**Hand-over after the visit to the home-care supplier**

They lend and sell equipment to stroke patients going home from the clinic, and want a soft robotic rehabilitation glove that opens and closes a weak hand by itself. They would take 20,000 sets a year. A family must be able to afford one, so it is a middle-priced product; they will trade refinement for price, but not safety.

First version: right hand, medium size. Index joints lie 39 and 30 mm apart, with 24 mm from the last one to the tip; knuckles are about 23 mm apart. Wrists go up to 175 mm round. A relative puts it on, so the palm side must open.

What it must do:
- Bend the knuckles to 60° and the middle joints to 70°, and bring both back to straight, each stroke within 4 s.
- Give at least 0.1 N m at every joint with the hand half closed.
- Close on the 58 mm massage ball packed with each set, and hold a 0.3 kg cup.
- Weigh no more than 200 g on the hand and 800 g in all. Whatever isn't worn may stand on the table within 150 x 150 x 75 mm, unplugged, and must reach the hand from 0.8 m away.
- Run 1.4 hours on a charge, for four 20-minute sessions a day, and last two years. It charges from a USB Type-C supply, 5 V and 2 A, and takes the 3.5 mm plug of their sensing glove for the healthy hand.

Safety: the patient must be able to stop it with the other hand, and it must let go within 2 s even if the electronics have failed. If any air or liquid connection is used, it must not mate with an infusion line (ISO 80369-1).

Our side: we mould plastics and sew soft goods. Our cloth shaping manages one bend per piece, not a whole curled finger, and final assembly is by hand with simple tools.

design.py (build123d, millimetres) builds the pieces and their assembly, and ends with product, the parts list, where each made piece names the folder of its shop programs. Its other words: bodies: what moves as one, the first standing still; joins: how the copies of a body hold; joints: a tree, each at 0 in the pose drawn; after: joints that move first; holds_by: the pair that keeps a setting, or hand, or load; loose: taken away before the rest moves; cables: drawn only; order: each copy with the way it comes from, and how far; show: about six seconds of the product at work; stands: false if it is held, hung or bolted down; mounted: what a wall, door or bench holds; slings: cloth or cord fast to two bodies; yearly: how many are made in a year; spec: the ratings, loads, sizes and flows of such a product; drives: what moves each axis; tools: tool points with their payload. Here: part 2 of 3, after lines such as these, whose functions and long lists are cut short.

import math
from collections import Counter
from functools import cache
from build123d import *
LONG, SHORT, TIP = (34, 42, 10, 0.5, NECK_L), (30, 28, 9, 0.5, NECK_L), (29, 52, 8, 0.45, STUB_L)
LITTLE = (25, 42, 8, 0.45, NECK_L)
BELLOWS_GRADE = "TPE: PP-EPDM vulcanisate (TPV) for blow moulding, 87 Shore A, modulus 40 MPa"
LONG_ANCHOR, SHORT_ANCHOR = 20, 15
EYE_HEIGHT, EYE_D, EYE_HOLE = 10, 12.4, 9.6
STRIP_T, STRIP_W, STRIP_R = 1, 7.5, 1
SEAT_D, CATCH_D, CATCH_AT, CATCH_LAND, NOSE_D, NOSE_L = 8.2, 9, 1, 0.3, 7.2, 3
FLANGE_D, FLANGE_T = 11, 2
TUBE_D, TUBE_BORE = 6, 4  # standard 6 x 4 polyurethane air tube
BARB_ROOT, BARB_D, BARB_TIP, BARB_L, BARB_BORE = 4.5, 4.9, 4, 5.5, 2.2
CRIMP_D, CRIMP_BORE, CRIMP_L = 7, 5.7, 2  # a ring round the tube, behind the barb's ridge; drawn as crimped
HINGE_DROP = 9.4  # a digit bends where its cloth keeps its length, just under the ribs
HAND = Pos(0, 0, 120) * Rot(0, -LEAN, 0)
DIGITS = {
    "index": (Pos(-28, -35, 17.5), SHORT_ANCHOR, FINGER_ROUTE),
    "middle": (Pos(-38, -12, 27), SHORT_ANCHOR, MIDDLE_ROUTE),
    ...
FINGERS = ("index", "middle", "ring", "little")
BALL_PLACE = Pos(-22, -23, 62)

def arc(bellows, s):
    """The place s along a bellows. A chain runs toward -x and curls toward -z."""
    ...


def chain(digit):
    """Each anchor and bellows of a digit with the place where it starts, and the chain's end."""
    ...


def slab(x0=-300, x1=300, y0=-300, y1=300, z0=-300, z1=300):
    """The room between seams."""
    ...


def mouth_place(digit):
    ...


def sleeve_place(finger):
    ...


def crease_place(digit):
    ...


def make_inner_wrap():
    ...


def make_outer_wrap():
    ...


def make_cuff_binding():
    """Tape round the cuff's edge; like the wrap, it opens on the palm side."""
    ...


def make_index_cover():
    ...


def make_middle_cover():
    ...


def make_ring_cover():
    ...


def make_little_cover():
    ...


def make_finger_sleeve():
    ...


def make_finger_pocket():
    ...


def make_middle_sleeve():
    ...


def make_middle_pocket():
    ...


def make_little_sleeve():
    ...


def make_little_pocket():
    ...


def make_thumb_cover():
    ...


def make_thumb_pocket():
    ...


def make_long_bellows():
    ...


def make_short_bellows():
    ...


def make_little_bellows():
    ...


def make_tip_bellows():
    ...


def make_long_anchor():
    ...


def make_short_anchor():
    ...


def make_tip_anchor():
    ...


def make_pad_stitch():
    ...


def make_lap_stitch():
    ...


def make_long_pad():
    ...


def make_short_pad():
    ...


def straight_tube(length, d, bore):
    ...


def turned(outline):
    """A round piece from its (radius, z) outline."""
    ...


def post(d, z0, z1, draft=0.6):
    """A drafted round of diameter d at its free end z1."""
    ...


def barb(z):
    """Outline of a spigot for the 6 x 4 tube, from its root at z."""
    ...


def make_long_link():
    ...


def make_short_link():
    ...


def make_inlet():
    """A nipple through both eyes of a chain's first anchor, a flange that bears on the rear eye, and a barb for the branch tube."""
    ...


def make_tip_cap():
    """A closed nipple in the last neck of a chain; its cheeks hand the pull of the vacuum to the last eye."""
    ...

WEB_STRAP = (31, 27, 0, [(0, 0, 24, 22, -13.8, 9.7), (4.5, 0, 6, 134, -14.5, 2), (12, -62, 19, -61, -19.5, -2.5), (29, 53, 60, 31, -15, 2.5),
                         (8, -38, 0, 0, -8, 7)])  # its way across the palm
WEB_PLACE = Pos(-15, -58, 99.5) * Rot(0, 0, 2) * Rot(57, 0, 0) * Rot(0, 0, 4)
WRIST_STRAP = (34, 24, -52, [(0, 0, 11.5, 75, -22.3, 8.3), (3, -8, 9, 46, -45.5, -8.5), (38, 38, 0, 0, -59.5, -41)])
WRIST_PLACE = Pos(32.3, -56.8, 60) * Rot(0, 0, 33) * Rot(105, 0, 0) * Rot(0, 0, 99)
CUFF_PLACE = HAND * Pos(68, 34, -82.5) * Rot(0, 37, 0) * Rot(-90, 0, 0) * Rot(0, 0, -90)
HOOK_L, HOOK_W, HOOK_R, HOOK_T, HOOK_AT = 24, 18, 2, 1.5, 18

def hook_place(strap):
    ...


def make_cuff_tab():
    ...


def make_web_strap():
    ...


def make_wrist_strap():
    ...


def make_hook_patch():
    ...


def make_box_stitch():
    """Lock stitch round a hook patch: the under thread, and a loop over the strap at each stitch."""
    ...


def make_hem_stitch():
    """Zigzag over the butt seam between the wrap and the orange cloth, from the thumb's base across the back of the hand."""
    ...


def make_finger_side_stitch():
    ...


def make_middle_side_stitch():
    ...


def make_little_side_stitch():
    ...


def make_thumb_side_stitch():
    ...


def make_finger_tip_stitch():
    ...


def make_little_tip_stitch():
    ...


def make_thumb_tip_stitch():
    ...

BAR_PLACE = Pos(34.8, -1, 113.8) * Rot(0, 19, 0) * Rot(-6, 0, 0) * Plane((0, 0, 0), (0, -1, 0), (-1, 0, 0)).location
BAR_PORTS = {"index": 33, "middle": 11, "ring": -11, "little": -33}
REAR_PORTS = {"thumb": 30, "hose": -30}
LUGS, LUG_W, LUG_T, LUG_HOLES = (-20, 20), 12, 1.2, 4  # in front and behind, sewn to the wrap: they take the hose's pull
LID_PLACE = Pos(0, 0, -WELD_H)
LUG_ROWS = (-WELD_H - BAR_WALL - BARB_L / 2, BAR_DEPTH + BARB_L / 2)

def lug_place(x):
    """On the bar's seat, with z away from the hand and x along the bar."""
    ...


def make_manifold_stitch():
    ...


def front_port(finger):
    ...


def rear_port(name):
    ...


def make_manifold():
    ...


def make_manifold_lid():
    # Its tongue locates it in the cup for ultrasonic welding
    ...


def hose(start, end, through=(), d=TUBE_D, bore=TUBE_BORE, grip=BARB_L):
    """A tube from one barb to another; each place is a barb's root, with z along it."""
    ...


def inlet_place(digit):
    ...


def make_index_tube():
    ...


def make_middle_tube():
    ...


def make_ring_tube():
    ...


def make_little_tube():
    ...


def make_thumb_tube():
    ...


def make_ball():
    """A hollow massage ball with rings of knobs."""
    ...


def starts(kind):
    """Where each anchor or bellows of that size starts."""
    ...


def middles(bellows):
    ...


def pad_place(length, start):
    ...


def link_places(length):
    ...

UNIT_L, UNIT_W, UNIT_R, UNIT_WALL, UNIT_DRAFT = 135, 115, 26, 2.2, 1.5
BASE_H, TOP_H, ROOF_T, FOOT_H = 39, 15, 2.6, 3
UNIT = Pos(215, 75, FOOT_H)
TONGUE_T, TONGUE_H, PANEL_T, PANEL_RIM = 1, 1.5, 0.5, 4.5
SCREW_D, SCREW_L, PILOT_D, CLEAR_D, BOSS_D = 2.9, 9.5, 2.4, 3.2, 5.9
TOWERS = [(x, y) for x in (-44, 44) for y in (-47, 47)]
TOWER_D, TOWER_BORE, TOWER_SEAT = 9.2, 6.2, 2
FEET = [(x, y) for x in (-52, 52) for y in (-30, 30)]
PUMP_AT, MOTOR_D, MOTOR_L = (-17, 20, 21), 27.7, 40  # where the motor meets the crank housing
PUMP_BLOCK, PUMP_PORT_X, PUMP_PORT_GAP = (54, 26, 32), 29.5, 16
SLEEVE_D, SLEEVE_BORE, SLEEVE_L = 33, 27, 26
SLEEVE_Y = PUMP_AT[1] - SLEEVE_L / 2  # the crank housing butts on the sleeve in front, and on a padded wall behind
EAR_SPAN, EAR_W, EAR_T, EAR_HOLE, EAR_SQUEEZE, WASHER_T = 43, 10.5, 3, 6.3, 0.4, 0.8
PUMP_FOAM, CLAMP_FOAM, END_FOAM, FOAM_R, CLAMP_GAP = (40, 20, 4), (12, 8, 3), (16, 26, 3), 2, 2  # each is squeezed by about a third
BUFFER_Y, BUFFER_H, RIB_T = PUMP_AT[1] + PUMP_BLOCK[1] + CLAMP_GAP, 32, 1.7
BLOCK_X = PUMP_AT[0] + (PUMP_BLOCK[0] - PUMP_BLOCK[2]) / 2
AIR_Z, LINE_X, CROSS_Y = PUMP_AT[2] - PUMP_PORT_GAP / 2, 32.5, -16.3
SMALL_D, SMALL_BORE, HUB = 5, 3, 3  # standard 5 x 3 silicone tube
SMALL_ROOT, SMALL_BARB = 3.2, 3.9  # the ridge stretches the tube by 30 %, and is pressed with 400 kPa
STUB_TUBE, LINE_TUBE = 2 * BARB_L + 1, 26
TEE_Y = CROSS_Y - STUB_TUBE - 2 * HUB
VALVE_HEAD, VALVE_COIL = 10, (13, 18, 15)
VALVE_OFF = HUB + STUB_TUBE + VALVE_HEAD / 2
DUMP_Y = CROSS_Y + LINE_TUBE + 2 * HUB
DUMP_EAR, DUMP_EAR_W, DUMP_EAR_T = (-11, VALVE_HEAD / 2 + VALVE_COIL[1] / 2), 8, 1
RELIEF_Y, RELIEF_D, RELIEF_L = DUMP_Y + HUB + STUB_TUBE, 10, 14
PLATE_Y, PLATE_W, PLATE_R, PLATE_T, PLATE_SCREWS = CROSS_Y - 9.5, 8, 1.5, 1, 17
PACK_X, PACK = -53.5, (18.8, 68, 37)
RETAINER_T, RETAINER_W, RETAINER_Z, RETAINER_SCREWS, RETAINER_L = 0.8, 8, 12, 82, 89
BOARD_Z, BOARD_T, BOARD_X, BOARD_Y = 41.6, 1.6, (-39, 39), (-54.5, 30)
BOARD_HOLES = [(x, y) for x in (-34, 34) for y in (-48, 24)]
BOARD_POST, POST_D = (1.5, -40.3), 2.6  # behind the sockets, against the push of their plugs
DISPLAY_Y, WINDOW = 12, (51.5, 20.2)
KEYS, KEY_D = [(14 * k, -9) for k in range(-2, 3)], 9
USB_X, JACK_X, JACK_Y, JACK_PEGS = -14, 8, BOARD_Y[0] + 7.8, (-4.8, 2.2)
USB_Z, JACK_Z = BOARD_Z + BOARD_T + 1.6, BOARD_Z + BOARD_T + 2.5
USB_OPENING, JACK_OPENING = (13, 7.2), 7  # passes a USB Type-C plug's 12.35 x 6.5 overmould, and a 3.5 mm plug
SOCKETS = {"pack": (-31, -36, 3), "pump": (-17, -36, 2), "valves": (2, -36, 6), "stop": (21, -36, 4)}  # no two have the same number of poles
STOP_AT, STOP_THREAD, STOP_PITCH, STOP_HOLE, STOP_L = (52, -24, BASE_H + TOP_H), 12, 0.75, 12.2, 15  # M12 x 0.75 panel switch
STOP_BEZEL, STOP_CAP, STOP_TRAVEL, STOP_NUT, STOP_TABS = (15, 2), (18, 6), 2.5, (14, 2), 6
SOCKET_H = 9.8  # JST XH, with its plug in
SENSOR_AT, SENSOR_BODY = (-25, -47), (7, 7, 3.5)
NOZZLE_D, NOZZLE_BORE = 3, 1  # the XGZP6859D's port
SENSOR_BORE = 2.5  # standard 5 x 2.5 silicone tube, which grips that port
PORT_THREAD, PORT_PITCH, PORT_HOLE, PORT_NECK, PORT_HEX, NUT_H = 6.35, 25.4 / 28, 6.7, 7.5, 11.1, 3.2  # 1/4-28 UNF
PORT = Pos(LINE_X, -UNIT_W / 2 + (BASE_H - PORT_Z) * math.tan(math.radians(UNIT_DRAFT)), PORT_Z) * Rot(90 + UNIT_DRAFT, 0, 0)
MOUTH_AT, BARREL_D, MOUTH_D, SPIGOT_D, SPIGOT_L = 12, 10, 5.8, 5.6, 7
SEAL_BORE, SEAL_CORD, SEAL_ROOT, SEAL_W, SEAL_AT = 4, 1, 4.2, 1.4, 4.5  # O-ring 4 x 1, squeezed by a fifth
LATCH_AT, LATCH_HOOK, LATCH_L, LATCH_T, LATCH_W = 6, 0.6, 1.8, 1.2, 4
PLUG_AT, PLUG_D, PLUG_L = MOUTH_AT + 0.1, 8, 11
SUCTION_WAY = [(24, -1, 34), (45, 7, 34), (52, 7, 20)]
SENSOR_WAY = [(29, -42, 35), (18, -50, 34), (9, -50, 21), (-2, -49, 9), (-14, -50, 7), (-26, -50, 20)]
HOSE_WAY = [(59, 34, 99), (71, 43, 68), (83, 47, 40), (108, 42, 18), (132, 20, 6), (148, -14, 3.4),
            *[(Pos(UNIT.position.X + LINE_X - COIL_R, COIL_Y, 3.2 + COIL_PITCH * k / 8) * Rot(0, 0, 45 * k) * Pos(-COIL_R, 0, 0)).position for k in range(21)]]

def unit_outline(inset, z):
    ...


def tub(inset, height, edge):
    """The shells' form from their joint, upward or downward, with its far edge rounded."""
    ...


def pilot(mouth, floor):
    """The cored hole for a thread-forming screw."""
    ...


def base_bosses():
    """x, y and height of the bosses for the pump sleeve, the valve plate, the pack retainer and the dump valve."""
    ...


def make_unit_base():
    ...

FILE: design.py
def plug_openings(depth=2 * UNIT_WALL):
    with BuildPart() as openings:
        with BuildSketch(Plane.XZ.offset(UNIT_W / 2 - UNIT_WALL - 0.9)):
            with Locations((USB_X, USB_Z)):
                RectangleRounded(*USB_OPENING, 2.5)
            with Locations((JACK_X, JACK_Z)):
                Circle(JACK_OPENING / 2)
        extrude(amount=depth)
    return openings.part


def make_unit_top():
    roof = BASE_H + TOP_H - ROOF_T
    with BuildPart() as piece:
        add(tub(0, TOP_H, 3))
        add(tub(UNIT_WALL, TOP_H - ROOF_T, 1), mode=Mode.SUBTRACT)
        extrude(unit_outline(UNIT_WALL - TONGUE_T - 0.2, BASE_H), TONGUE_H + 0.2, mode=Mode.SUBTRACT)
        extrude(unit_outline(PANEL_RIM - 0.2, BASE_H + TOP_H), -PANEL_T, mode=Mode.SUBTRACT)
        for spots, z in ((TOWERS, BASE_H), (BOARD_HOLES, BOARD_Z + BOARD_T)):
            with Locations(spots):
                add(post(BOSS_D, roof + 0.5, z))
                add(pilot(z, roof + 0.5), mode=Mode.SUBTRACT)
        with Locations(BOARD_POST):
            add(post(POST_D, roof + 0.5, BOARD_Z + BOARD_T))
        with Locations((0, DISPLAY_Y, roof)):
            Box(*WINDOW, 2 * ROOF_T, mode=Mode.SUBTRACT)
        add(plug_openings(), mode=Mode.SUBTRACT)
        with Locations(STOP_AT):
            Cylinder(STOP_HOLE / 2, 3 * ROOF_T, mode=Mode.SUBTRACT)
    return piece.part


def make_panel():
    with BuildPart() as piece:
        extrude(unit_outline(PANEL_RIM, 0), PANEL_T)
        with Locations(STOP_AT[:2]):
            Cylinder(STOP_HOLE / 2, 3 * PANEL_T, mode=Mode.SUBTRACT)
    return piece.part


def make_board():
    with BuildPart() as piece:
        with BuildSketch():
            with Locations((sum(BOARD_X) / 2, sum(BOARD_Y) / 2)):
                Rectangle(BOARD_X[1] - BOARD_X[0], BOARD_Y[1] - BOARD_Y[0])
            with Locations(BOARD_HOLES):
                Circle(CLEAR_D / 2, mode=Mode.SUBTRACT)
            with Locations([(JACK_X, JACK_Y + y) for y in JACK_PEGS]):
                Circle(0.75, mode=Mode.SUBTRACT)
        extrude(amount=BOARD_T)
    return piece.part


def small_barb(bore):
    """A bought part's barb for a silicone tube of that bore, from its root."""
    root, ridge = (d / 2 * bore / SMALL_BORE for d in (SMALL_ROOT, SMALL_BARB))
    return turned([(0, -1), (root, -1), (root, 2.3), (ridge, 2.5), (bore / 2 - 0.1, BARB_L), (0, BARB_L)])


def add_ports(places, depth, bore=SMALL_BORE):
    with Locations(places):
        add(small_barb(bore))
        add(post(bore - 1, -depth, BARB_L, 0), mode=Mode.SUBTRACT)


def pump_port(k):
    """The pressure port (-1) and the suction port (1), from the pump's origin."""
    return Pos(PUMP_PORT_X, 0, k * PUMP_PORT_GAP / 2) * Rot(90, 0, 0)


def make_pump():
    """Motor, eccentric housing, diaphragm head and two ports."""
    length, width, height = PUMP_BLOCK
    with BuildPart() as piece:
        with BuildSketch(Plane.XZ):
            with Locations((length / 2 - height / 2, 0)):
                RectangleRounded(length, height, 3)
        extrude(amount=-width)
        with Locations([(PUMP_PORT_X + k * 5, width / 2, 0) for k in (-1, 1)]):
            add(Box(0.6, width + 1, height + 1, mode=Mode.PRIVATE) - Box(1, width - 1, height - 1, mode=Mode.PRIVATE), mode=Mode.SUBTRACT)
        with Locations(Rot(90, 0, 0)):
            add(turned([(0, 0), (MOTOR_D / 2, 0), (MOTOR_D / 2, MOTOR_L - 1), (MOTOR_D / 2 - 1, MOTOR_L), (5, MOTOR_L), (5, MOTOR_L + 2.5), (0, MOTOR_L + 2.5)]))
        with Locations([(k * 10, -MOTOR_L, 0) for k in (-1, 1)]):
            Box(0.5, 8, 2.8)
        add_ports([pump_port(k) for k in (-1, 1)], 3)
    return piece.part


def make_pump_sleeve():
    """Rubber ring round the motor, with two ears that keep the pump clear of the shell."""
    with BuildPart() as piece:
        Cylinder(SLEEVE_D / 2, SLEEVE_L, rotation=(90, 0, 0))
        with BuildSketch():
            SlotCenterToCenter(EAR_SPAN, EAR_W)
            with GridLocations(EAR_SPAN, 1, 2, 1):
                Circle(EAR_HOLE / 2, mode=Mode.SUBTRACT)
        extrude(amount=EAR_T / 2, both=True)
        Cylinder(SLEEVE_BORE / 2, SLEEVE_L, rotation=(90, 0, 0), mode=Mode.SUBTRACT)
    return piece.part


def foam(length, width, thickness):
    with BuildPart() as piece:
        with BuildSketch():
            RectangleRounded(length, width, FOAM_R)
        extrude(amount=thickness)
    return piece.part


def make_pump_pad():
    return foam(*PUMP_FOAM)


def make_clamp_pad():
    return foam(*CLAMP_FOAM)


def make_end_pad():
    return foam(*END_FOAM)


def make_valve():
    """Three ports: to the pump along +y, to the glove's line along +x, to the room through the coil."""
    with BuildPart() as piece:
        Box(VALVE_HEAD, VALVE_HEAD, VALVE_HEAD)
        with Locations((0, -VALVE_HEAD / 2 - VALVE_COIL[1] / 2, 0)):
            Box(*VALVE_COIL)
        add_ports([Pos(VALVE_HEAD / 2, 0, 0) * Rot(0, 90, 0), Pos(0, VALVE_HEAD / 2, 0) * Rot(-90, 0, 0),
                   Pos(0, -VALVE_HEAD / 2 - VALVE_COIL[1] + 2, 0) * Rot(90, 0, 0)], 2)
    return piece.part


def make_dump_valve():
    """Joins the glove's line to the room through its coil, unless that is fed; screwed down by an ear of its frame."""
    with BuildPart() as piece:
        Box(VALVE_HEAD, VALVE_HEAD, VALVE_HEAD)
        with Locations((0, DUMP_EAR[1], 0)):
            Box(*VALVE_COIL)
        with BuildSketch(Plane.XY.offset(VALVE_COIL[2] / 2)):
            with Locations((DUMP_EAR[0] / 2, DUMP_EAR[1])):
                SlotCenterToCenter(-DUMP_EAR[0], DUMP_EAR_W)
            with Locations(DUMP_EAR):
                Circle(CLEAR_D / 2, mode=Mode.SUBTRACT)
        extrude(amount=-DUMP_EAR_T)
        add_ports([Pos(-VALVE_HEAD / 2, 0, 0) * Rot(0, -90, 0)], 2)
        with Locations((0, VALVE_HEAD / 2 + VALVE_COIL[1], 0)):
            Cylinder(1, 4, rotation=(90, 0, 0), mode=Mode.SUBTRACT)
    return piece.part


def valve_place(side):
    return Pos(LINE_X + side * VALVE_OFF, CROSS_Y, AIR_Z) * Rot(0, 90 + 90 * side, 0)


def fitting(arms):
    with BuildPart() as piece:
        Box(2 * HUB, 2 * HUB, 2 * HUB)
        add_ports([arm * Pos(0, 0, HUB) for arm in arms], HUB + 0.9)
    return piece.part


def make_cross():
    return fitting([Rot(0, 0, 90 * k) * Rot(0, 90, 0) for k in range(4)])


def make_tee():
    return fitting([Rot(90, 0, 0), Rot(-90, 0, 0), Location()])


def make_reducing_tee():
    """Its branch takes the sensor's tube."""
    with BuildPart() as piece:
        add(fitting([Rot(90, 0, 0), Rot(-90, 0, 0)]))
        add_ports([Pos(0, 0, HUB)], HUB + 0.9, SENSOR_BORE)
    return piece.part


def make_relief_valve():
    with BuildPart() as piece:
        Cylinder(RELIEF_D / 2, RELIEF_L, align=(Align.CENTER, Align.CENTER, Align.MAX))
        chamfer(piece.edges().filter_by(GeomType.CIRCLE), 1)
        add_ports([Location()], 3)
    return piece.part


def make_stub_tube():
    return straight_tube(STUB_TUBE, SMALL_D, SMALL_BORE)


def make_line_tube():
    return straight_tube(LINE_TUBE, SMALL_D, SMALL_BORE)


def under_board(x, y):
    return Pos(x, y, BOARD_Z) * Rot(180, 0, 0)


def make_sensor_tube():
    """Its loop lets the top lie open before the base, sockets upward, while the tube and the leads are plugged in."""
    return hose(Pos(LINE_X, TEE_Y, AIR_Z + HUB), under_board(*SENSOR_AT) * Pos(0, 0, SENSOR_BODY[2]), SENSOR_WAY, SMALL_D, SENSOR_BORE)


def pump_tube(side, through=()):
    return hose(Pos(PUMP_AT) * pump_port(side), valve_place(side) * Pos(0, VALVE_HEAD / 2, 0) * Rot(-90, 0, 0), through, SMALL_D, SMALL_BORE)


def make_pressure_tube():
    return pump_tube(-1)


def make_suction_tube():
    return pump_tube(1, SUCTION_WAY)


def make_sensor():
    with BuildPart() as piece:
        Box(*SENSOR_BODY, align=(Align.CENTER, Align.CENTER, Align.MIN))
        with Locations((0, 0, SENSOR_BODY[2])):
            add(post(NOZZLE_D, 0, BARB_L, 0))
            add(post(NOZZLE_BORE, -1.5, BARB_L, 0), mode=Mode.SUBTRACT)
    return piece.part


def make_air_socket():
    """Bulkhead fitting: a barrel with a groove for the latches and a hexagon outside, a threaded neck, a barb inside."""
    rim, groove = BARREL_D / 2, BARREL_D / 2 - LATCH_HOOK - 0.1
    with BuildPart() as piece:
        with BuildSketch():
            RegularPolygon(PORT_HEX / 2, 6, major_radius=False)
        extrude(amount=3)
        add(turned([(0, 3), (groove, 3), (groove, LATCH_AT), (rim, LATCH_AT), (rim, MOUTH_AT - 2), (groove, MOUTH_AT), (0, MOUTH_AT)]))
        add(post(PORT_THREAD, -PORT_NECK, 0, 0))
        add_ports([Pos(0, 0, -PORT_NECK) * Rot(180, 0, 0)], PORT_NECK + MOUTH_AT)
        floor = MOUTH_AT - SPIGOT_L - 0.5
        add(turned([(0, floor), (MOUTH_D / 2, floor), (MOUTH_D / 2, MOUTH_AT - 1), (MOUTH_D / 2 + 0.4, MOUTH_AT), (0, MOUTH_AT)]), mode=Mode.SUBTRACT)
    return piece.part


def make_hose_plug():
    """A spigot with an O-ring, and two latches that rock open when their tails are squeezed."""
    nose, arm, hook = SPIGOT_D / 2, BARREL_D / 2 + 0.1, LATCH_AT - PLUG_AT - 0.1
    gland = [(r, side * SEAL_W / 2 - SEAL_AT) for r, side in ((nose, -1), (SEAL_ROOT / 2, -1), (SEAL_ROOT / 2, 1), (nose, 1))]
    with BuildPart() as piece:
        add(turned([(0, -SPIGOT_L), (nose - 0.4, -SPIGOT_L), (nose, 0.6 - SPIGOT_L), *gland, (nose, 0), (PLUG_D / 2, 0), (PLUG_D / 2, PLUG_L),
                    *barb(PLUG_L), (0, PLUG_L + BARB_L)]))
        latches = turned([(arm, hook - LATCH_L), (arm + LATCH_T, hook - LATCH_L), (arm + LATCH_T, 4), (arm + 2 * LATCH_T, PLUG_L), (arm + LATCH_T, PLUG_L),
                          (arm, 4), (PLUG_D / 2 - 0.5, 4), (PLUG_D / 2 - 0.5, 4 - LATCH_T), (arm, 4 - LATCH_T), (arm, hook),
                          (BARREL_D / 2 - LATCH_HOOK, hook), (BARREL_D / 2 - LATCH_HOOK, hook - 0.4)])
        add((latches & slab(y0=-LATCH_W / 2, y1=LATCH_W / 2)).solids())
        Cylinder(BARB_BORE / 2, 4 * PLUG_L, mode=Mode.SUBTRACT)
    return piece.part


def make_plug_seal():
    with BuildPart() as piece:
        Torus((SEAL_BORE + SEAL_CORD) / 2, SEAL_CORD / 2)
    return piece.part


def make_stop_switch():
    """From the panel's face: a bezel with the plunger's bore, a threaded body, two solder tabs."""
    with BuildPart() as piece:
        add(post(STOP_BEZEL[0], 0, STOP_BEZEL[1], 0))
        add(post(STOP_THREAD, 0, -STOP_L, 0))
        with Locations([(k * STOP_TABS / 2, 0, -STOP_L) for k in (-1, 1)]):
            Box(0.5, 2.8, 8)
        add(post(STOP_THREAD - 3.8, STOP_BEZEL[1], -2 * STOP_TRAVEL, 0), mode=Mode.SUBTRACT)
    return piece.part


def make_stop_button():
    with BuildPart() as piece:
        with Locations((0, 0, STOP_BEZEL[1] + STOP_TRAVEL)):
            Cylinder(STOP_CAP[0] / 2, STOP_CAP[1], align=(Align.CENTER, Align.CENTER, Align.MIN))
        fillet(piece.edges().sort_by(Axis.Z)[-1], STOP_CAP[1] / 2)
        add(post(STOP_THREAD - 4, STOP_BEZEL[1] + STOP_TRAVEL, -STOP_TRAVEL, 0))
    return piece.part


def make_hose():
    return hose(BAR_PLACE * LID_PLACE * rear_port("hose"), UNIT * PORT * Pos(0, 0, PLUG_AT + PLUG_L), HOSE_WAY)


def make_crimp_ring():
    return turned([(CRIMP_BORE / 2, 0), (CRIMP_D / 2, 0), (CRIMP_D / 2, CRIMP_L), (CRIMP_BORE / 2, CRIMP_L)])


def crimp_places():
    """The barbs' roots at both ends of the branch tubes and the hose: the inlets, the manifold's front and rear, the hose plug."""
    places = [inlet_place(digit) * Pos(0, 0, FLANGE_T) for digit in DIGITS]
    places += [BAR_PLACE * front_port(finger) for finger in BAR_PORTS]
    places += [BAR_PLACE * LID_PLACE * rear_port(name) for name in REAR_PORTS]
    return places + [UNIT * PORT * Pos(0, 0, PLUG_AT + PLUG_L)]


def make_pack():
    with BuildPart() as piece:
        with BuildSketch(Plane.XZ):
            SlotOverall(PACK[2], PACK[0], rotation=90)
        extrude(amount=PACK[1] / 2, both=True)
        fillet(piece.edges().filter_by(Plane.XZ), 1)
    return piece.part


RETAINER_IN = (PACK[1] + 2 * CLAMP_GAP, UNIT_WALL + PACK[2] + CLAMP_GAP - RETAINER_Z)


def make_retainer():
    """A hat over the pack, from the underside of its feet; foam lies between it and the cells on all three sides."""
    (span, height), t = RETAINER_IN, RETAINER_T
    with BuildPart() as piece:
        with BuildSketch(Plane.YZ):
            with BuildLine():
                half = [(RETAINER_L / 2, t / 2), (span / 2 + t / 2, t / 2), (span / 2 + t / 2, height + t / 2)]
                FilletPolyline(*half, *[(-y, z) for y, z in half[::-1]], radius=1.5 * t)
            trace(line_width=t)
        extrude(amount=RETAINER_W / 2, both=True)
        with GridLocations(1, RETAINER_SCREWS, 1, 2):
            Cylinder(CLEAR_D / 2, 4 * t, mode=Mode.SUBTRACT)
    return piece.part


PLATE_L = 2 * VALVE_OFF + VALVE_COIL[0]


def make_valve_plate():
    with BuildPart() as piece:
        with BuildSketch():
            RectangleRounded(PLATE_L, PLATE_W, PLATE_R)
            with GridLocations(PLATE_SCREWS, 1, 2, 1):
                Circle(CLEAR_D / 2, mode=Mode.SUBTRACT)
        extrude(amount=PLATE_T)
    return piece.part


def lead_socket(name):
    poles = SOCKETS[name][2]
    with BuildPart() as piece:
        Box(2.5 * poles + 2.4, 5.8, 7, align=(Align.CENTER, Align.CENTER, Align.MIN))
        Box(2.5 * poles + 0.7, 4.1, SOCKET_H, align=(Align.CENTER, Align.CENTER, Align.MIN))
    return piece.part


def make_lead_socket():
    return lead_socket("pump")


def make_pack_socket():
    return lead_socket("pack")


def make_valve_socket():
    return lead_socket("valves")


def make_stop_socket():
    return lead_socket("stop")


def make_usb_socket():
    """From the board's edge, on its upper face."""
    with BuildPart() as piece:
        with BuildSketch(Plane.XZ):
            with Locations((0, 1.6)):
                RectangleRounded(8.94, 3.2, 1.4)
        extrude(amount=-7.3)
        with BuildSketch(Plane.XZ):
            with Locations((0, 1.6)):
                RectangleRounded(8.34, 2.6, 1.2)
                Rectangle(6.7, 0.7, mode=Mode.SUBTRACT)
        extrude(amount=-6.2, mode=Mode.SUBTRACT)
    return piece.part


def make_jack_socket():
    """From the board's edge, on its upper face; two pegs locate it."""
    with BuildPart() as piece:
        with BuildSketch(Plane.XZ):
            with Locations((0, 2.5)):
                Rectangle(6, 5)
                Circle(1.8, mode=Mode.SUBTRACT)
        extrude(amount=-14)
        with Locations([(0, JACK_Y - BOARD_Y[0] + y, 0) for y in JACK_PEGS]):
            add(post(1.3, 0.5, -1.4, 0))
    return piece.part


def make_key_spring():
    height = BASE_H + TOP_H - ROOF_T - BOARD_Z - BOARD_T
    return turned([(KEY_D / 2 - 0.5, 0), (KEY_D / 2, 0), (KEY_D / 2, height), (KEY_D / 2 - 0.5, height)])


def make_screw():
    return turned([(0, -SCREW_L), (0.3, -SCREW_L), (SCREW_D / 2, 2.3 - SCREW_L), (SCREW_D / 2, 0), (2.75, 0), (2.75, 1.4), (1.8, 2.4), (0, 2.4)])


def make_washer():
    return turned([(2.15, 0), (4.5, 0), (4.5, WASHER_T), (2.15, WASHER_T)])


def nut(thread, flats, height):
    with BuildPart() as piece:
        with BuildSketch():
            RegularPolygon(flats / 2, 6, major_radius=False)
            Circle(thread / 2, mode=Mode.SUBTRACT)
        extrude(amount=height)
    return piece.part


def make_port_nut():
    return nut(PORT_THREAD, PORT_HEX, NUT_H)


def make_stop_nut():
    return nut(STOP_THREAD, *STOP_NUT)


def make_foot():
    return turned([(0, -FOOT_H), (5, -FOOT_H), (6, 0), (0, 0)])


if __name__ == "__main__":
    ends = [chain(digit)[1] for digit in DIGITS]
    finger_sleeve, finger_pocket, hook_patch, box_stitch = make_finger_sleeve(), make_finger_pocket(), make_hook_patch(), make_box_stitch()
    long_bellows, short_bellows, tip_bellows = make_long_bellows(), make_short_bellows(), make_tip_bellows()
    long_anchor, short_anchor, tip_anchor = make_long_anchor(), make_short_anchor(), make_tip_anchor()
    long_pad, short_pad, long_link, short_link = make_long_pad(), make_short_pad(), make_long_link(), make_short_link()
    hooks = [WEB_PLACE * hook_place(WEB_STRAP), WRIST_PLACE * hook_place(WRIST_STRAP)]
    inlet, tip_cap, little_bellows, manifold_stitch = make_inlet(), make_tip_cap(), make_little_bellows(), make_manifold_stitch()
    pad_stitch, lap_stitch, side_stitch, tip_stitch = make_pad_stitch(), make_lap_stitch(), make_finger_side_stitch(), make_finger_tip_stitch()
    mouths, creases = ({digit: HAND * DIGITS[digit][0] * place(digit) for digit in DIGITS} for place in (mouth_place, crease_place))
    sleeves = {finger: HAND * DIGITS[finger][0] * sleeve_place(finger) for finger in FINGERS}
    valve, stub_tube, end_pad, key_spring = make_valve(), make_stub_tube(), make_end_pad(), make_key_spring()
    screw, washer, foot, clamp_pad, crimp_ring = make_screw(), make_washer(), make_foot(), make_clamp_pad(), make_crimp_ring()
    bosses = base_bosses()
    clamps = [Pos(LINE_X + k * VALVE_OFF, PLATE_Y, bosses["plate"][0][2]) for k in (-1, 1)]
    clamps += [Pos(PACK_X, k * PACK[1] / 4, RETAINER_Z + RETAINER_IN[1]) * Rot(0, 0, 90) for k in (-1, 1)]
    arms = [(CROSS_Y, 0), (DUMP_Y, 90), (CROSS_Y, 180), (CROSS_Y, 270), (TEE_Y, 270), (DUMP_Y, 0)]
    stubs = [Pos(LINE_X, y, AIR_Z) * Rot(0, 0, angle) * Pos(HUB + STUB_TUBE / 2, 0, 0) for y, angle in arms]
    buffers = [Pos(PACK_X, k * RETAINER_IN[0] / 2, RETAINER_Z + END_FOAM[1] / 2 + 1) * Rot(k * 90, 0, 0) for k in (-1, 1)]
    buffers.append(Pos(BLOCK_X, BUFFER_Y, BUFFER_H - END_FOAM[1] / 2 - 1) * Rot(90, 0, 0))
    assembly = Compound(children=[
        HAND * make_inner_wrap(),  # Inner wrap-1
        HAND * make_outer_wrap(),  # Outer wrap-1
        HAND * make_cuff_binding(),  # Cuff binding-1
        CUFF_PLACE * make_cuff_tab(),  # Cuff tab-1
        HAND * make_hem_stitch(),  # Hem stitch-1
        HAND * make_index_cover(),  # Index cover-1
        HAND * make_middle_cover(),  # Middle cover-1
        HAND * make_ring_cover(),  # Ring cover-1
        HAND * make_little_cover(),  # Little cover-1
        HAND * make_thumb_cover(),  # Thumb cover-1
        *[sleeves[finger] * finger_sleeve for finger in ("index", "ring")],  # Finger sleeve
        sleeves["middle"] * make_middle_sleeve(),  # Middle sleeve-1
        sleeves["little"] * make_little_sleeve(),  # Little sleeve-1
        *[mouths[finger] * finger_pocket for finger in ("index", "ring")],  # Finger pocket
        mouths["middle"] * make_middle_pocket(),  # Middle pocket-1
        mouths["little"] * make_little_pocket(),  # Little pocket-1
        mouths["thumb"] * make_thumb_pocket(),  # Thumb pocket-1
        *[creases[finger] * side_stitch for finger in ("index", "ring")],  # Finger side stitch
        creases["middle"] * make_middle_side_stitch(),  # Middle side stitch-1
        creases["little"] * make_little_side_stitch(),  # Little side stitch-1
        creases["thumb"] * make_thumb_side_stitch(),  # Thumb side stitch-1
        *[creases[finger] * tip_stitch for finger in FINGERS[:3]],  # Finger tip stitch
        creases["little"] * make_little_tip_stitch(),  # Little tip stitch-1
        creases["thumb"] * make_thumb_tip_stitch(),  # Thumb tip stitch-1
        WEB_PLACE * make_web_strap(),  # Web strap-1
        WRIST_PLACE * make_wrist_strap(),  # Wrist strap-1
        *[place * Pos(0, 0, -HOOK_T) * hook_patch for place in hooks],  # Hook patch
        *[place * box_stitch for place in hooks],  # Box stitch
        *[place * long_bellows for place in middles(LONG)],  # Long bellows
        *[place * short_bellows for place in middles(SHORT)],  # Short bellows
        *[place * little_bellows for place in middles(LITTLE)],  # Little bellows
        *[place * tip_bellows for place in middles(TIP)],  # Tip bellows
        *[place * long_anchor for place in starts(LONG_ANCHOR)],  # Long anchor
        *[place * short_anchor for place in starts(SHORT_ANCHOR)],  # Short anchor
        *[place * tip_anchor for place in ends],  # Tip anchor
        *[pad_place(LONG_ANCHOR, place) * long_pad for place in starts(LONG_ANCHOR)],  # Long pad
        *[pad_place(SHORT_ANCHOR, place) * short_pad for place in starts(SHORT_ANCHOR) + ends],  # Short pad
        *[pad_place(SHORT_ANCHOR, place) * pad_stitch for digit, end in zip(DIGITS, ends) for place in (chain(digit)[0][0][1], end)],  # Pad stitch
        *[pad_place(*mount) * lap_stitch for digit in DIGITS for mount in chain(digit)[0][2::2]],  # Lap stitch
        *[place * long_link for place in link_places(LONG_ANCHOR)],  # Long link
        *[place * short_link for place in link_places(SHORT_ANCHOR)],  # Short link
        *[inlet_place(digit) * inlet for digit in DIGITS],  # Inlet
        *[place * Pos(-STRIP_T, 0, 0) * Rot(0, -90, 0) * Rot(0, 0, 90) * tip_cap for place in ends],  # Tip cap
        BAR_PLACE * make_manifold(),  # Manifold-1
        BAR_PLACE * LID_PLACE * make_manifold_lid(),  # Manifold lid-1
        *[BAR_PLACE * Pos(0, 0, sum(LUG_ROWS) / 2) * lug_place(x) * manifold_stitch for x in LUGS],  # Manifold stitch
        Location() * make_index_tube(),  # Index tube-1
        Location() * make_middle_tube(),  # Middle tube-1
        Location() * make_ring_tube(),  # Ring tube-1
        Location() * make_little_tube(),  # Little tube-1
        Location() * make_thumb_tube(),  # Thumb tube-1
        BALL_PLACE * make_ball(),  # Ball-1
        Location() * make_hose(),  # Hose-1
        *[place * crimp_ring for place in crimp_places()],  # Crimp ring
        UNIT * PORT * Pos(0, 0, PLUG_AT) * make_hose_plug(),  # Hose plug-1
        UNIT * PORT * Pos(0, 0, PLUG_AT - SEAL_AT) * make_plug_seal(),  # Plug seal-1
        UNIT * make_unit_base(),  # Unit base-1
        UNIT * make_unit_top(),  # Unit top-1
        UNIT * Pos(0, 0, BASE_H + TOP_H - PANEL_T) * make_panel(),  # Panel-1
        UNIT * Pos(0, 0, BOARD_Z) * make_board(),  # Board-1
        UNIT * under_board(*SENSOR_AT) * make_sensor(),  # Pressure sensor-1
        UNIT * under_board(*SOCKETS["pack"][:2]) * make_pack_socket(),  # Pack socket-1
        UNIT * under_board(*SOCKETS["pump"][:2]) * make_lead_socket(),  # Lead socket-1
        UNIT * under_board(*SOCKETS["valves"][:2]) * make_valve_socket(),  # Valve socket-1
        UNIT * under_board(*SOCKETS["stop"][:2]) * make_stop_socket(),  # Stop socket-1
        UNIT * Pos(USB_X, BOARD_Y[0], BOARD_Z + BOARD_T) * make_usb_socket(),  # USB socket-1
        UNIT * Pos(JACK_X, BOARD_Y[0], BOARD_Z + BOARD_T) * make_jack_socket(),  # Jack socket-1
        UNIT * Pos(STOP_AT) * make_stop_switch(),  # Stop switch-1
        UNIT * Pos(STOP_AT) * make_stop_button(),  # Stop button-1
        UNIT * Pos(STOP_AT) * Pos(0, 0, -ROOF_T - STOP_NUT[1]) * make_stop_nut(),  # Stop nut-1
        *[UNIT * Pos(x, y, BOARD_Z + BOARD_T) * key_spring for x, y in KEYS],  # Key spring
        UNIT * Pos(PUMP_AT) * make_pump(),  # Pump-1
        UNIT * Pos(PUMP_AT[0], SLEEVE_Y, PUMP_AT[2]) * make_pump_sleeve(),  # Pump sleeve-1
        UNIT * Pos(BLOCK_X, PUMP_AT[1] + PUMP_BLOCK[1] / 2, UNIT_WALL) * make_pump_pad(),  # Pump pad-1
        UNIT * valve_place(-1) * valve,  # Fill valve-1
        UNIT * valve_place(1) * valve,  # Vent valve-1
        UNIT * Pos(LINE_X + VALVE_OFF, DUMP_Y, AIR_Z) * make_dump_valve(),  # Dump valve-1
        UNIT * Pos(LINE_X, PLATE_Y, bosses["plate"][0][2]) * make_valve_plate(),  # Valve plate-1
        UNIT * Pos(LINE_X, CROSS_Y, AIR_Z) * make_cross(),  # Cross-1
        UNIT * Pos(LINE_X, TEE_Y, AIR_Z) * make_reducing_tee(),  # Reducing tee-1
        UNIT * Pos(LINE_X, DUMP_Y, AIR_Z) * Rot(0, 90, 0) * make_tee(),  # Tee-1
        UNIT * Pos(LINE_X, RELIEF_Y, AIR_Z) * Rot(90, 0, 0) * make_relief_valve(),  # Relief valve-1
        UNIT * Pos(LINE_X, (CROSS_Y + DUMP_Y) / 2, AIR_Z) * Rot(0, 0, 90) * make_line_tube(),  # Line tube-1
        *[UNIT * place * stub_tube for place in stubs],  # Stub tube
        UNIT * make_sensor_tube(),  # Sensor tube-1
        UNIT * make_pressure_tube(),  # Pressure tube-1
        UNIT * make_suction_tube(),  # Suction tube-1
        UNIT * PORT * make_air_socket(),  # Air socket-1
        UNIT * PORT * Pos(0, 0, -UNIT_WALL - NUT_H) * make_port_nut(),  # Port nut-1
        UNIT * Pos(PACK_X, 0, UNIT_WALL + PACK[2] / 2) * make_pack(),  # Pack-1
        UNIT * Pos(PACK_X, 0, RETAINER_Z) * make_retainer(),  # Retainer-1
        *[UNIT * place * Pos(0, 0, -CLAMP_FOAM[2]) * clamp_pad for place in clamps],  # Clamp pad
        *[UNIT * place * end_pad for place in buffers],  # End pad
        *[UNIT * Pos(x, y, z) * washer for x, y, z in bosses["sleeve"]],  # Washer
        *[UNIT * Pos(x, y, z + WASHER_T) * screw for x, y, z in bosses["sleeve"]],  # Screw
        *[UNIT * Pos(x, y, z + PLATE_T) * screw for x, y, z in bosses["plate"]],  # Screw
        *[UNIT * Pos(x, y, z + RETAINER_T) * screw for x, y, z in bosses["retainer"]],  # Screw
        *[UNIT * under_board(x, y) * screw for x, y in BOARD_HOLES],  # Screw
        *[UNIT * Pos(x, y, BASE_H - TOWER_SEAT) * Rot(180, 0, 0) * screw for x, y in TOWERS],  # Screw
        *[UNIT * Pos(x, y, z + DUMP_EAR_T) * screw for x, y, z in bosses["dump"]],  # Screw
        *[UNIT * Pos(x, y, 0) * foot for x, y in FEET],  # Foot
    ])

ORANGE, BLACK_CLOTH, BLACK, STEEL = "#d8681a fabric", "#141414 fabric", "#161616 plastic", "polished stainless steel"
KINDS = {LONG: "Long bellows", SHORT: "Short bellows", LITTLE: "Little bellows", TIP: "Tip bellows", LONG_ANCHOR: "Long", SHORT_ANCHOR: "Short"}
CLOTH = {"index": ("Index cover-1", "Finger sleeve-1", "Finger pocket-1"), "middle": ("Middle cover-1", "Middle sleeve-1", "Middle pocket-1"),
         "ring": ("Ring cover-1", "Finger sleeve-2", "Finger pocket-2"), "little": ("Little cover-1", "Little sleeve-1", "Little pocket-1"),
         "thumb": ("Thumb cover-1", "Thumb pocket-1")}
OVERSEAMS = {"index": ("Finger side stitch-1", "Finger tip stitch-1"), "middle": ("Middle side stitch-1", "Finger tip stitch-2"),
             "ring": ("Finger side stitch-2", "Finger tip stitch-3"), "little": ("Little side stitch-1", "Little tip stitch-1"),
             "thumb": ("Thumb side stitch-1", "Thumb tip stitch-1")}
# Each joint: its name, its whole bend from straight, and its speed
FINGER_JOINTS, THUMB_JOINTS = [("knuckle", 70, 45), ("middle joint", 80, 45), ("end joint", TIP[1], 30)], [("base", 50, 30), ("end joint", 60, 30)]
# The bellows' springs of 0.47 to 0.56 N/mm keep them from squirming up to 95 kPa (long) and 114 to 120 kPa (the others).
# Against a held object a bellows arches by up to 5.8 mm, and passes on 9.5 to 11.5 N of the 13.8 N that the working pressure gives.
# Under 65 kPa of vacuum it pulls with 10.7 N, and with 4.5 N at least once straight.
# Worn, it turns the wearer's joint, 20 mm under the chain, with 0.20 to 0.24 N m; here the hinges lie in the cloth
WORKING_KPA, RELIEF_KPA, RELIEF_VACUUM_KPA = 80, 90, 75
RATED_TORQUE, PEAK_TORQUE = 0.11, 0.124  # what the weakest bellows gives about its hinge when it is blocked, at working and at relief pressure


def made(name, material, finish, **more):
    return {name: {"folder": name.lower().replace(" ", "_"), "material": material, "finish": finish, **more}}


def bought(name, what, finish, material, grams=None, **more):
    return {name: {"bought": what, "finish": finish, "material": material, **({"grams": grams} if grams else {}), **more}}


def way(place, x, y, z):
    """A direction of that place, in the product's frame."""
    return [round(v, 4) for v in (place * Pos(x, y, z)).position - place.position]


def spot(place, x=0, y=0, z=0):
    return [round(v, 2) for v in (place * Pos(x, y, z)).position]


def put(copies, direction=None, travel=30):
    return {"put": [copies] if isinstance(copies, str) else list(copies), **({"from": list(direction), "travel": travel} if direction else {})}


def threaded(copies):
    return {"put": list(copies), "in_place": "threaded"}


def numbered(name, first, last):
    return [f"{name}-{k}" for k in range(first, last + 1)]


def next_copy(name):
    counts[name] += 1
    return f"{name}-{counts[name]}"


bodies, counts = {"hand": []}, Counter()
joins, joints, slings, drives, tools, flows = ([] for _ in range(6))
anchor_groups, anchor_steps, stitches, inlet_steps, nipple_steps, bellows_steps = ([] for _ in range(6))

for number, digit in enumerate(DIGITS, 1):
    links, end = chain(digit)
    names, cloth = [next_copy(KINDS[item]) for item, _ in links], CLOTH[digit]
    # A mount: anchor, pad, stitch, nipple
    mounts = [[name.replace("-", " anchor-"), name.replace("-", " pad-"), next_copy("Lap stitch" if k else "Pad stitch"),
               next_copy(f"{KINDS[links[2 * k][0]]} link" if k else "Inlet")] for k, name in enumerate(names[::2])]
    mounts.append([f"Tip anchor-{number}", f"Short pad-{len(starts(SHORT_ANCHOR)) + number}", next_copy("Pad stitch"), f"Tip cap-{number}"])
    places = [place for _, place in links[::2]] + [end]
    wrap = "Inner wrap-1" if digit in ("index", "thumb") else "Outer wrap-1"
    for k, ((strip, cover, stitch, spigot), place) in enumerate(zip(mounts, places)):
        unders, group = cloth[k - 1:k + 1] if k else [wrap], f"{digit} anchor {k + 1}"
        joins += [[cover, strip, "glue"], [stitch, cover, "sew"], [cover, cloth[-1] if k > len(cloth) - 2 else unders[0], "sew"],
                  *[[stitch, under, "sew"] for under in unders]]
        anchor_groups.append({"group": group, "steps": [put(strip), put(cover, way(place, 0, 0, 1), 20)]})
        anchor_steps.append(put(f"@{group}", way(place, 0, 0, 1), 15))
        travel = NOSE_L + (links[2 * k][0] if k < len(cloth) else STRIP_T) + 1
        (nipple_steps if k else inlet_steps).append(put(spigot, way(place, -1 if k else 1, 0, 0), travel))
        stitches.append(stitch)
    sides, tip = OVERSEAMS[digit]
    joins += [[a, b, "sew"] for a, b in [(wrap, cloth[0]), cloth[-2:], (cloth[-1], tip), (sides, cloth[-1]), (sides, cloth[-2])]]
    joins += [[mounts[0][3], f"{digit.title()} tube-1", "press"], [f"{digit.title()} tube-1", "Manifold lid-1" if digit == "thumb" else "Manifold-1", "press"]]
    joins += [[f"Crimp ring-{k}", f"{digit.title()} tube-1", "press"] for k in (number, number + len(DIGITS))]
    inlet_steps.append(put(f"Crimp ring-{number}", way(places[0], 1, 0, 0), 8))
    parent = "hand"
    for k, (name, whole, speed) in enumerate(THUMB_JOINTS if digit == "thumb" else FINGER_JOINTS):
        (sizes, start), bellows, body, joint = links[2 * k + 1], names[2 * k + 1], f"{digit} link {k + 1}", f"{digit} {name}"
        middle = start * arc(sizes, sizes[0] / 2)
        bodies[body] = [*mounts[k + 1], bellows]
        bodies[parent if name == "knuckle" else body].append(cloth[k])
        joints.append({"name": joint, "type": "hinge", "on": parent, "moves": body, "at": spot(middle, z=-HINGE_DROP), "axis": way(middle, 0, -1, 0),
                       "range": [-sizes[1], whole - sizes[1]], "flexes": bellows})
        drives.append({"joint": joint, "by": [mounts[k][0], bellows], "rated": RATED_TORQUE, "peak": PEAK_TORQUE, "speed": speed})
        slings.append([cloth[k], parent, body])
        joins += [[bellows, mount[3], "press"] for mount in mounts[k:k + 2]]
        bellows_steps.append(put(bellows, way(middle, 0, 0, 1), 25))
        parent = body
    bodies[joints[-1]["on"]].append(sides)
    bodies[parent].append(tip)
    tools.append({"on": mounts[-1][0], "at": spot(end, -SHORT_ANCHOR / 2, 0, -2 * EYE_HEIGHT), "payload_kg": 0.06})
    flows.append({"of": "air", "bar": WORKING_KPA / 100, "in": spot(UNIT, LINE_X, CROSS_Y, AIR_Z), "out": spot(middle), "bore": 2})

UP, DOWN, FORWARD = (0, 0, 1), (0, 0, -1), way(HAND, -1, 0, 0)
WRAP = ["Inner wrap-1", "Outer wrap-1"]
STRAPS = [("Web strap-1", WEB_PLACE), ("Wrist strap-1", WRIST_PLACE)]
OPEN = {joint["name"]: joint["range"][0] for joint in joints}
CLOSED = dict.fromkeys(OPEN, 0)
BALL_WAY = [-0.34, 0, -0.94]


def lead(name, poles, colours, route, ends, heading):
    """The cores from those poles of a plug under the board, side by side along a route, to their terminals."""
    x, y, count = SOCKETS[name]
    cores = []
    for k, (pole, colour, end) in enumerate(zip(poles, colours, ends)):
        aside = Vector(1, 1, 0) * CORE_D * (k - (len(poles) - 1) / 2)
        points = [Vector(x + 2.5 * (pole - (count + 1) / 2), y, BOARD_Z - SOCKET_H), *[aside + at for at in route], Vector(end)]
        headings = [DOWN, *[[round(v, 2) for v in (b - a).normalized()] for a, b in zip(points, points[2:])], heading]
        cores.append({"d": CORE_D, "finish": f"{colour} plastic", "through": [["hand", spot(UNIT, *at), list(to)] for at, to in zip(points, headings)]})
    return cores


def coil_ends(x, y):
    return [(x + k * 1.5, y, AIR_Z + VALVE_COIL[2] / 2) for k in (-1, 1)]


# Supply rails. VBUS: 5 V, 2 A from the USB Type-C socket to the boost charger. VBAT: 7.4 V, 3 A, from the pack
# through its three-core lead (plus, minus, thermistor) and a 3 A fuse. +5V: 0.3 A from the step-down regulator,
# for the controller, the digits, the touch keys and the pressure sensor, which all sit on the board.
# VDRIVE: 7.4 V, 1.4 A, from VBAT through the stop button's closed contact (socket J3); it alone feeds pump and valves.
# Pump, 0.9 A: switch Q1, socket J1. Fill and vent valve, 0.2 A each: Q2 and Q3; dump valve, 0.1 A: Q4; all three at socket J2.
# The dump valve is fed, and so shut, only while a session runs. With the other two coils fed the pump fills the glove, with neither it empties it.
# Stop button, pause key or a flat pack: the dump valve falls open, and pressure and vacuum alike go in about 1.3 s.
# The button latches, and needs neither the controller nor its switches. The relief valve limits both strokes.
# The 3.5 mm jack takes the lead of the other hand's sensing glove, which is left out
# The leads are long enough for the top to lie open before the base, sockets upward.
COIL_END, CORE_D, PAIR = CROSS_Y - VALVE_HEAD / 2 - VALVE_COIL[1], 1.3, ("red", "black")
cables = [
    *lead("pack", (1, 2, 3), (*PAIR, "white"), [(-31, -40, 12), (-37, -28, 4), (-37, -13, 11), (-39, -6, 32), (-42, 12, 37), (-36, 26, 32)],
          [(PACK_X + PACK[0] / 2, PACK[1] / 2 - 3, 29 - 2 * k) for k in range(3)], (-1, 0, 0)),
    *lead("pump", (1, 2), PAIR, [(-15, -36, 22), (-5, -29, 15), (-7, -29, 5), (-16, -37, 6), (-19, -37, 20)],
          [(PUMP_AT[0] + k * 10, PUMP_AT[1] - MOTOR_L - 4, PUMP_AT[2]) for k in (-1, 1)], (0, 1, 0)),
    *lead("valves", (1, 2), PAIR, [(-2, -29, 24), (0, -12, 28), (2, 0, 32), (11, -4, 40), (11, -18, 35), (12, -29, 29)],
          coil_ends(LINE_X - VALVE_OFF, COIL_END + 4), DOWN),
    *lead("valves", (3, 4), PAIR, [(3, -26, 23), (13, -13, 25), (28, -8, 24), (44, -11, 26), (44, -25, 31), (48, -34, 30)],
          coil_ends(LINE_X + VALVE_OFF, COIL_END + 4), DOWN),
    *lead("valves", (5, 6), PAIR, [(14, -21, 25), (24, -12, 34), (32, -3, 24), (28, 14, 23), (27, 34, 26), (39, 41, 31), (52, 35, 33)],
          coil_ends(LINE_X + VALVE_OFF, DUMP_Y + DUMP_EAR[1]), DOWN),
    *lead("stop", (1, 4), ("red", "red"), [(28, -33, 24), (37, -28, 27), (47, -26, 28)],
          [(STOP_AT[0] + k * STOP_TABS / 2, STOP_AT[1], STOP_AT[2] - STOP_L - 4) for k in (-1, 1)], UP),
]

PU_TUBE, SILICONE_TUBE = "polyurethane air tube 6 x 4, cut to length", "silicone tube 5 x 3, 60 Shore A, cut to length"
THREAD, STOP = "polyester sewing thread", "stop button 12 mm, latching, twist to release, normally closed, 3 A"
pieces = [
    # The wrap is neoprene faced with loop cloth
    *[made(name, "fabric", BLACK_CLOTH) for name in ("Inner wrap", "Outer wrap", "Cuff tab", "Hook patch")],
    *[made(name, "fabric", ORANGE) for name in sorted({copy[:-2] for copies in CLOTH.values() for copy in copies}) + ["Web strap", "Wrist strap"]],
    bought("Box stitch", THREAD, "#6e300c fabric", "fabric"),
    *[bought(name, THREAD, "#3c3c40 fabric", "fabric") for name in ("Pad stitch", "Lap stitch")],
    *[bought(name, THREAD, ORANGE, "fabric") for name in sorted({copy[:-2] for copies in OVERSEAMS.values() for copy in copies})],
    *[bought(name, THREAD, BLACK_CLOTH, "fabric") for name in ("Hem stitch", "Manifold stitch")],
    bought("Cuff binding", "elastic binding tape, cut to length", "#26262a fabric", "fabric"),
    *[made(KINDS[kind], "TPE", BLACK, flexible=True, grade=BELLOWS_GRADE) for kind in (LONG, SHORT, LITTLE, TIP)],
    *[made(f"{size} anchor", "stainless steel 304", STEEL) for size in ("Long", "Short", "Tip")],
    *[made(f"{size} pad", "ABS", "#3c3c40 plastic") for size in ("Long", "Short")],
    *[made(name, "ABS", BLACK) for name in ("Long link", "Short link", "Tip cap", "Inlet", "Manifold", "Manifold lid", "Unit top")],
    *[bought(name, PU_TUBE, BLACK, "TPU", tube=TUBE_D) for name in [f"{digit.title()} tube" for digit in DIGITS] + ["Hose"]],
    bought("Crimp ring", "crimp ring for 6 mm tube, 7 x 2 mm when crimped", STEEL, "stainless steel 304"),
    bought("Ball", "knobbed massage ball 58 mm", "#3aa8ac plastic", "TPE", prop=True),
    made("Unit base", "ABS", "white plastic"),
    made("Panel", "PC", "#10141a plastic"),
    made("Board", "FR4", "green"),
    made("Pump sleeve", "rubber NBR", "black rubber"),
    *[made(name, "foam", "black foam") for name in ("Pump pad", "Clamp pad", "End pad")],
    made("Valve plate", "galvanised steel DX51D", "zinc steel"),
    made("Retainer", "galvanised steel DX51D", "zinc steel"),
    bought("Pump", "diaphragm air pump with brushed motor 7.4 V 6.5 W, 5 L/min, 150 kPa, -80 kPa", "#8d9094 plastic", "PA6-GF30", 165),
    bought("Fill valve", "3/2 solenoid air valve, normally closed, 7.4 V 1.5 W", "zinc steel", "steel DC01", 16),
    bought("Vent valve", "3/2 solenoid air valve, normally open, 7.4 V 1.5 W", "zinc steel", "steel DC01", 16),
    bought("Dump valve", "2/2 solenoid air valve, normally open, 7.4 V 0.7 W", "zinc steel", "steel DC01", 14),
    bought("Relief valve", f"pressure and vacuum relief valve, {RELIEF_KPA} kPa and -{RELIEF_VACUUM_KPA} kPa, 3 mm barb", "white plastic", "acetal (POM)", 2),
    bought("Stop switch", STOP, "nickel", "zinc", 6,
           threads=[{"male": True, "d": STOP_THREAD, "pitch": STOP_PITCH, "from": [0, 0, 0], "to": [0, 0, -STOP_L]}]),
    bought("Stop button", STOP, "#c0281e plastic", "PC"),
    bought("Stop nut", "panel nut M12 x 0.75", "nickel", "brass C360",
           threads=[{"male": False, "d": STOP_THREAD, "pitch": STOP_PITCH, "from": [0, 0, 0], "to": [0, 0, STOP_NUT[1]]}]),
    bought("Cross", "barbed cross 3 mm", "white plastic", "PP"),
    bought("Tee", "barbed tee 3 mm", "white plastic", "PP"),
    bought("Reducing tee", "barbed reducing tee 3 x 2.5 x 3 mm", "white plastic", "PP"),
    *[bought(name, SILICONE_TUBE, "#e4e4dc rubber", "silicone", tube=SMALL_D) for name in ("Stub tube", "Line tube", "Pressure tube", "Suction tube")],
    bought("Sensor tube", "silicone tube 5 x 2.5, 60 Shore A, cut to length", "#e4e4dc rubber", "silicone", tube=SMALL_D),
    bought("Air socket", "latching air coupling, bulkhead socket 1/4-28 UNF, 3 mm barb", "white plastic", "acetal (POM)",
           threads=[{"male": True, "d": PORT_THREAD, "pitch": PORT_PITCH, "from": [0, 0, 0], "to": [0, 0, -PORT_NECK]}]),
    bought("Port nut", "panel lock nut 1/4-28 UNF", "white plastic", "PA6",
           threads=[{"male": False, "d": PORT_THREAD, "pitch": PORT_PITCH, "from": [0, 0, 0], "to": [0, 0, NUT_H]}]),
    bought("Hose plug", "latching air coupling, plug, 4 mm barb", "white plastic", "acetal (POM)"),
    bought("Pack", "lithium-ion battery pack, two 18650 cells, 7.4 V 2600 mAh, with protection circuit and thermistor", "#2a62b8 plastic", "PVC", 98),
    bought("Pressure sensor", "pressure sensor XGZP6859D, -100 to 200 kPa, 5 V", BLACK, "PPS-GF40", 0.5),
    *[bought(name, f"JST XH connector, {poles} poles, header with plug", "white plastic", "PA6")
      for name, (_, _, poles) in zip(("Pack socket", "Lead socket", "Valve socket", "Stop socket"), SOCKETS.values())],
    bought("USB socket", "USB Type-C socket for the board's edge", STEEL, "stainless steel 304"),
    bought("Jack socket", "3.5 mm jack socket for the board's edge", BLACK, "PA6"),
    bought("Key spring", "touch-key spring 9 x 10 free", "nickel", "spring steel", 0.3, flexible=True),
    {"Screw": {"bought": "TAPPING 2.9x9.5"}, "Washer": {"bought": "ISO7089 M4"}, "Foot": {"bought": "FOOT 12x3"}, "Plug seal": {"bought": "ORING 4x1"}},
]
ON_BOARD = ["Pressure sensor-1", "Pack socket-1", "Lead socket-1", "Valve socket-1", "Stop socket-1", *numbered("Key spring", 1, 5),
            "USB socket-1", "Jack socket-1"]
AIR_LINE = [("Stub tube-1", "Cross-1", "Vent valve-1"), ("Stub tube-2", "Tee-1", "Relief valve-1"), ("Stub tube-3", "Cross-1", "Fill valve-1"),
            ("Stub tube-6", "Tee-1", "Dump valve-1"), ("Line tube-1", "Cross-1", "Tee-1"),
            ("Stub tube-4", "Cross-1", "Reducing tee-1"), ("Stub tube-5", "Reducing tee-1", "Air socket-1"), ("Sensor tube-1", "Reducing tee-1", "Pressure sensor-1"),
            ("Pressure tube-1", "Pump-1", "Fill valve-1"), ("Suction tube-1", "Pump-1", "Vent valve-1"), ("Hose-1", "Hose plug-1", "Manifold lid-1")]

product = {
    "name": "Pneumatic hand rehabilitation glove",
    "yearly": 20000,
    "pieces": {name: piece for group in pieces for name, piece in group.items()},
    "bodies": {**bodies, "ball": ["Ball-1"], "stop button": ["Stop button-1"]},
    "joins": joins + [
        # The wrap's halves are sewn up the back only; the cuff tab's free end and the hook patches grip it by hook and loop
        ["Inner wrap-1", "Outer wrap-1", "sew"], ["Cuff tab-1", "Inner wrap-1", "sew"],
        *[[edging, half, "sew"] for edging in ("Hem stitch-1", "Cuff binding-1") for half in WRAP],
        *[[CLOTH[a][0], CLOTH[b][0], "sew"] for a, b in zip(FINGERS, FINGERS[1:])],
        *[[strap, "Outer wrap-1", "sew"] for strap, _ in STRAPS],
        *[[strap, f"{part}-{k}", "sew"] for k, (strap, _) in enumerate(STRAPS, 1) for part in ("Hook patch", "Box stitch")],
        ["Manifold-1", "Manifold lid-1", "weld"], *[[part, "Outer wrap-1", "sew"] for part in ("Manifold-1", *numbered("Manifold stitch", 1, 2))],
        *[[tube, end, "press"] for tube, *two in AIR_LINE for end in two], ["Hose plug-1", "Air socket-1", "snap"],
        *[[copy, "Hose-1", "press"] for copy in numbered("Crimp ring", 11, 12)],
        ["Pump sleeve-1", "Pump-1", "press"], ["Pump pad-1", "Unit base-1", "glue"], ["Panel-1", "Unit top-1", "glue"],
        *[[f"Clamp pad-{k}", "Valve plate-1" if k < 3 else "Retainer-1", "glue"] for k in range(1, 5)],
        *[[f"End pad-{k}", "Retainer-1" if k < 3 else "Unit base-1", "glue"] for k in range(1, 4)],
        *[[copy, "Board-1", "solder"] for copy in ON_BOARD], *[[foot, "Unit base-1", "glue"] for foot in numbered("Foot", 1, 4)],
    ],
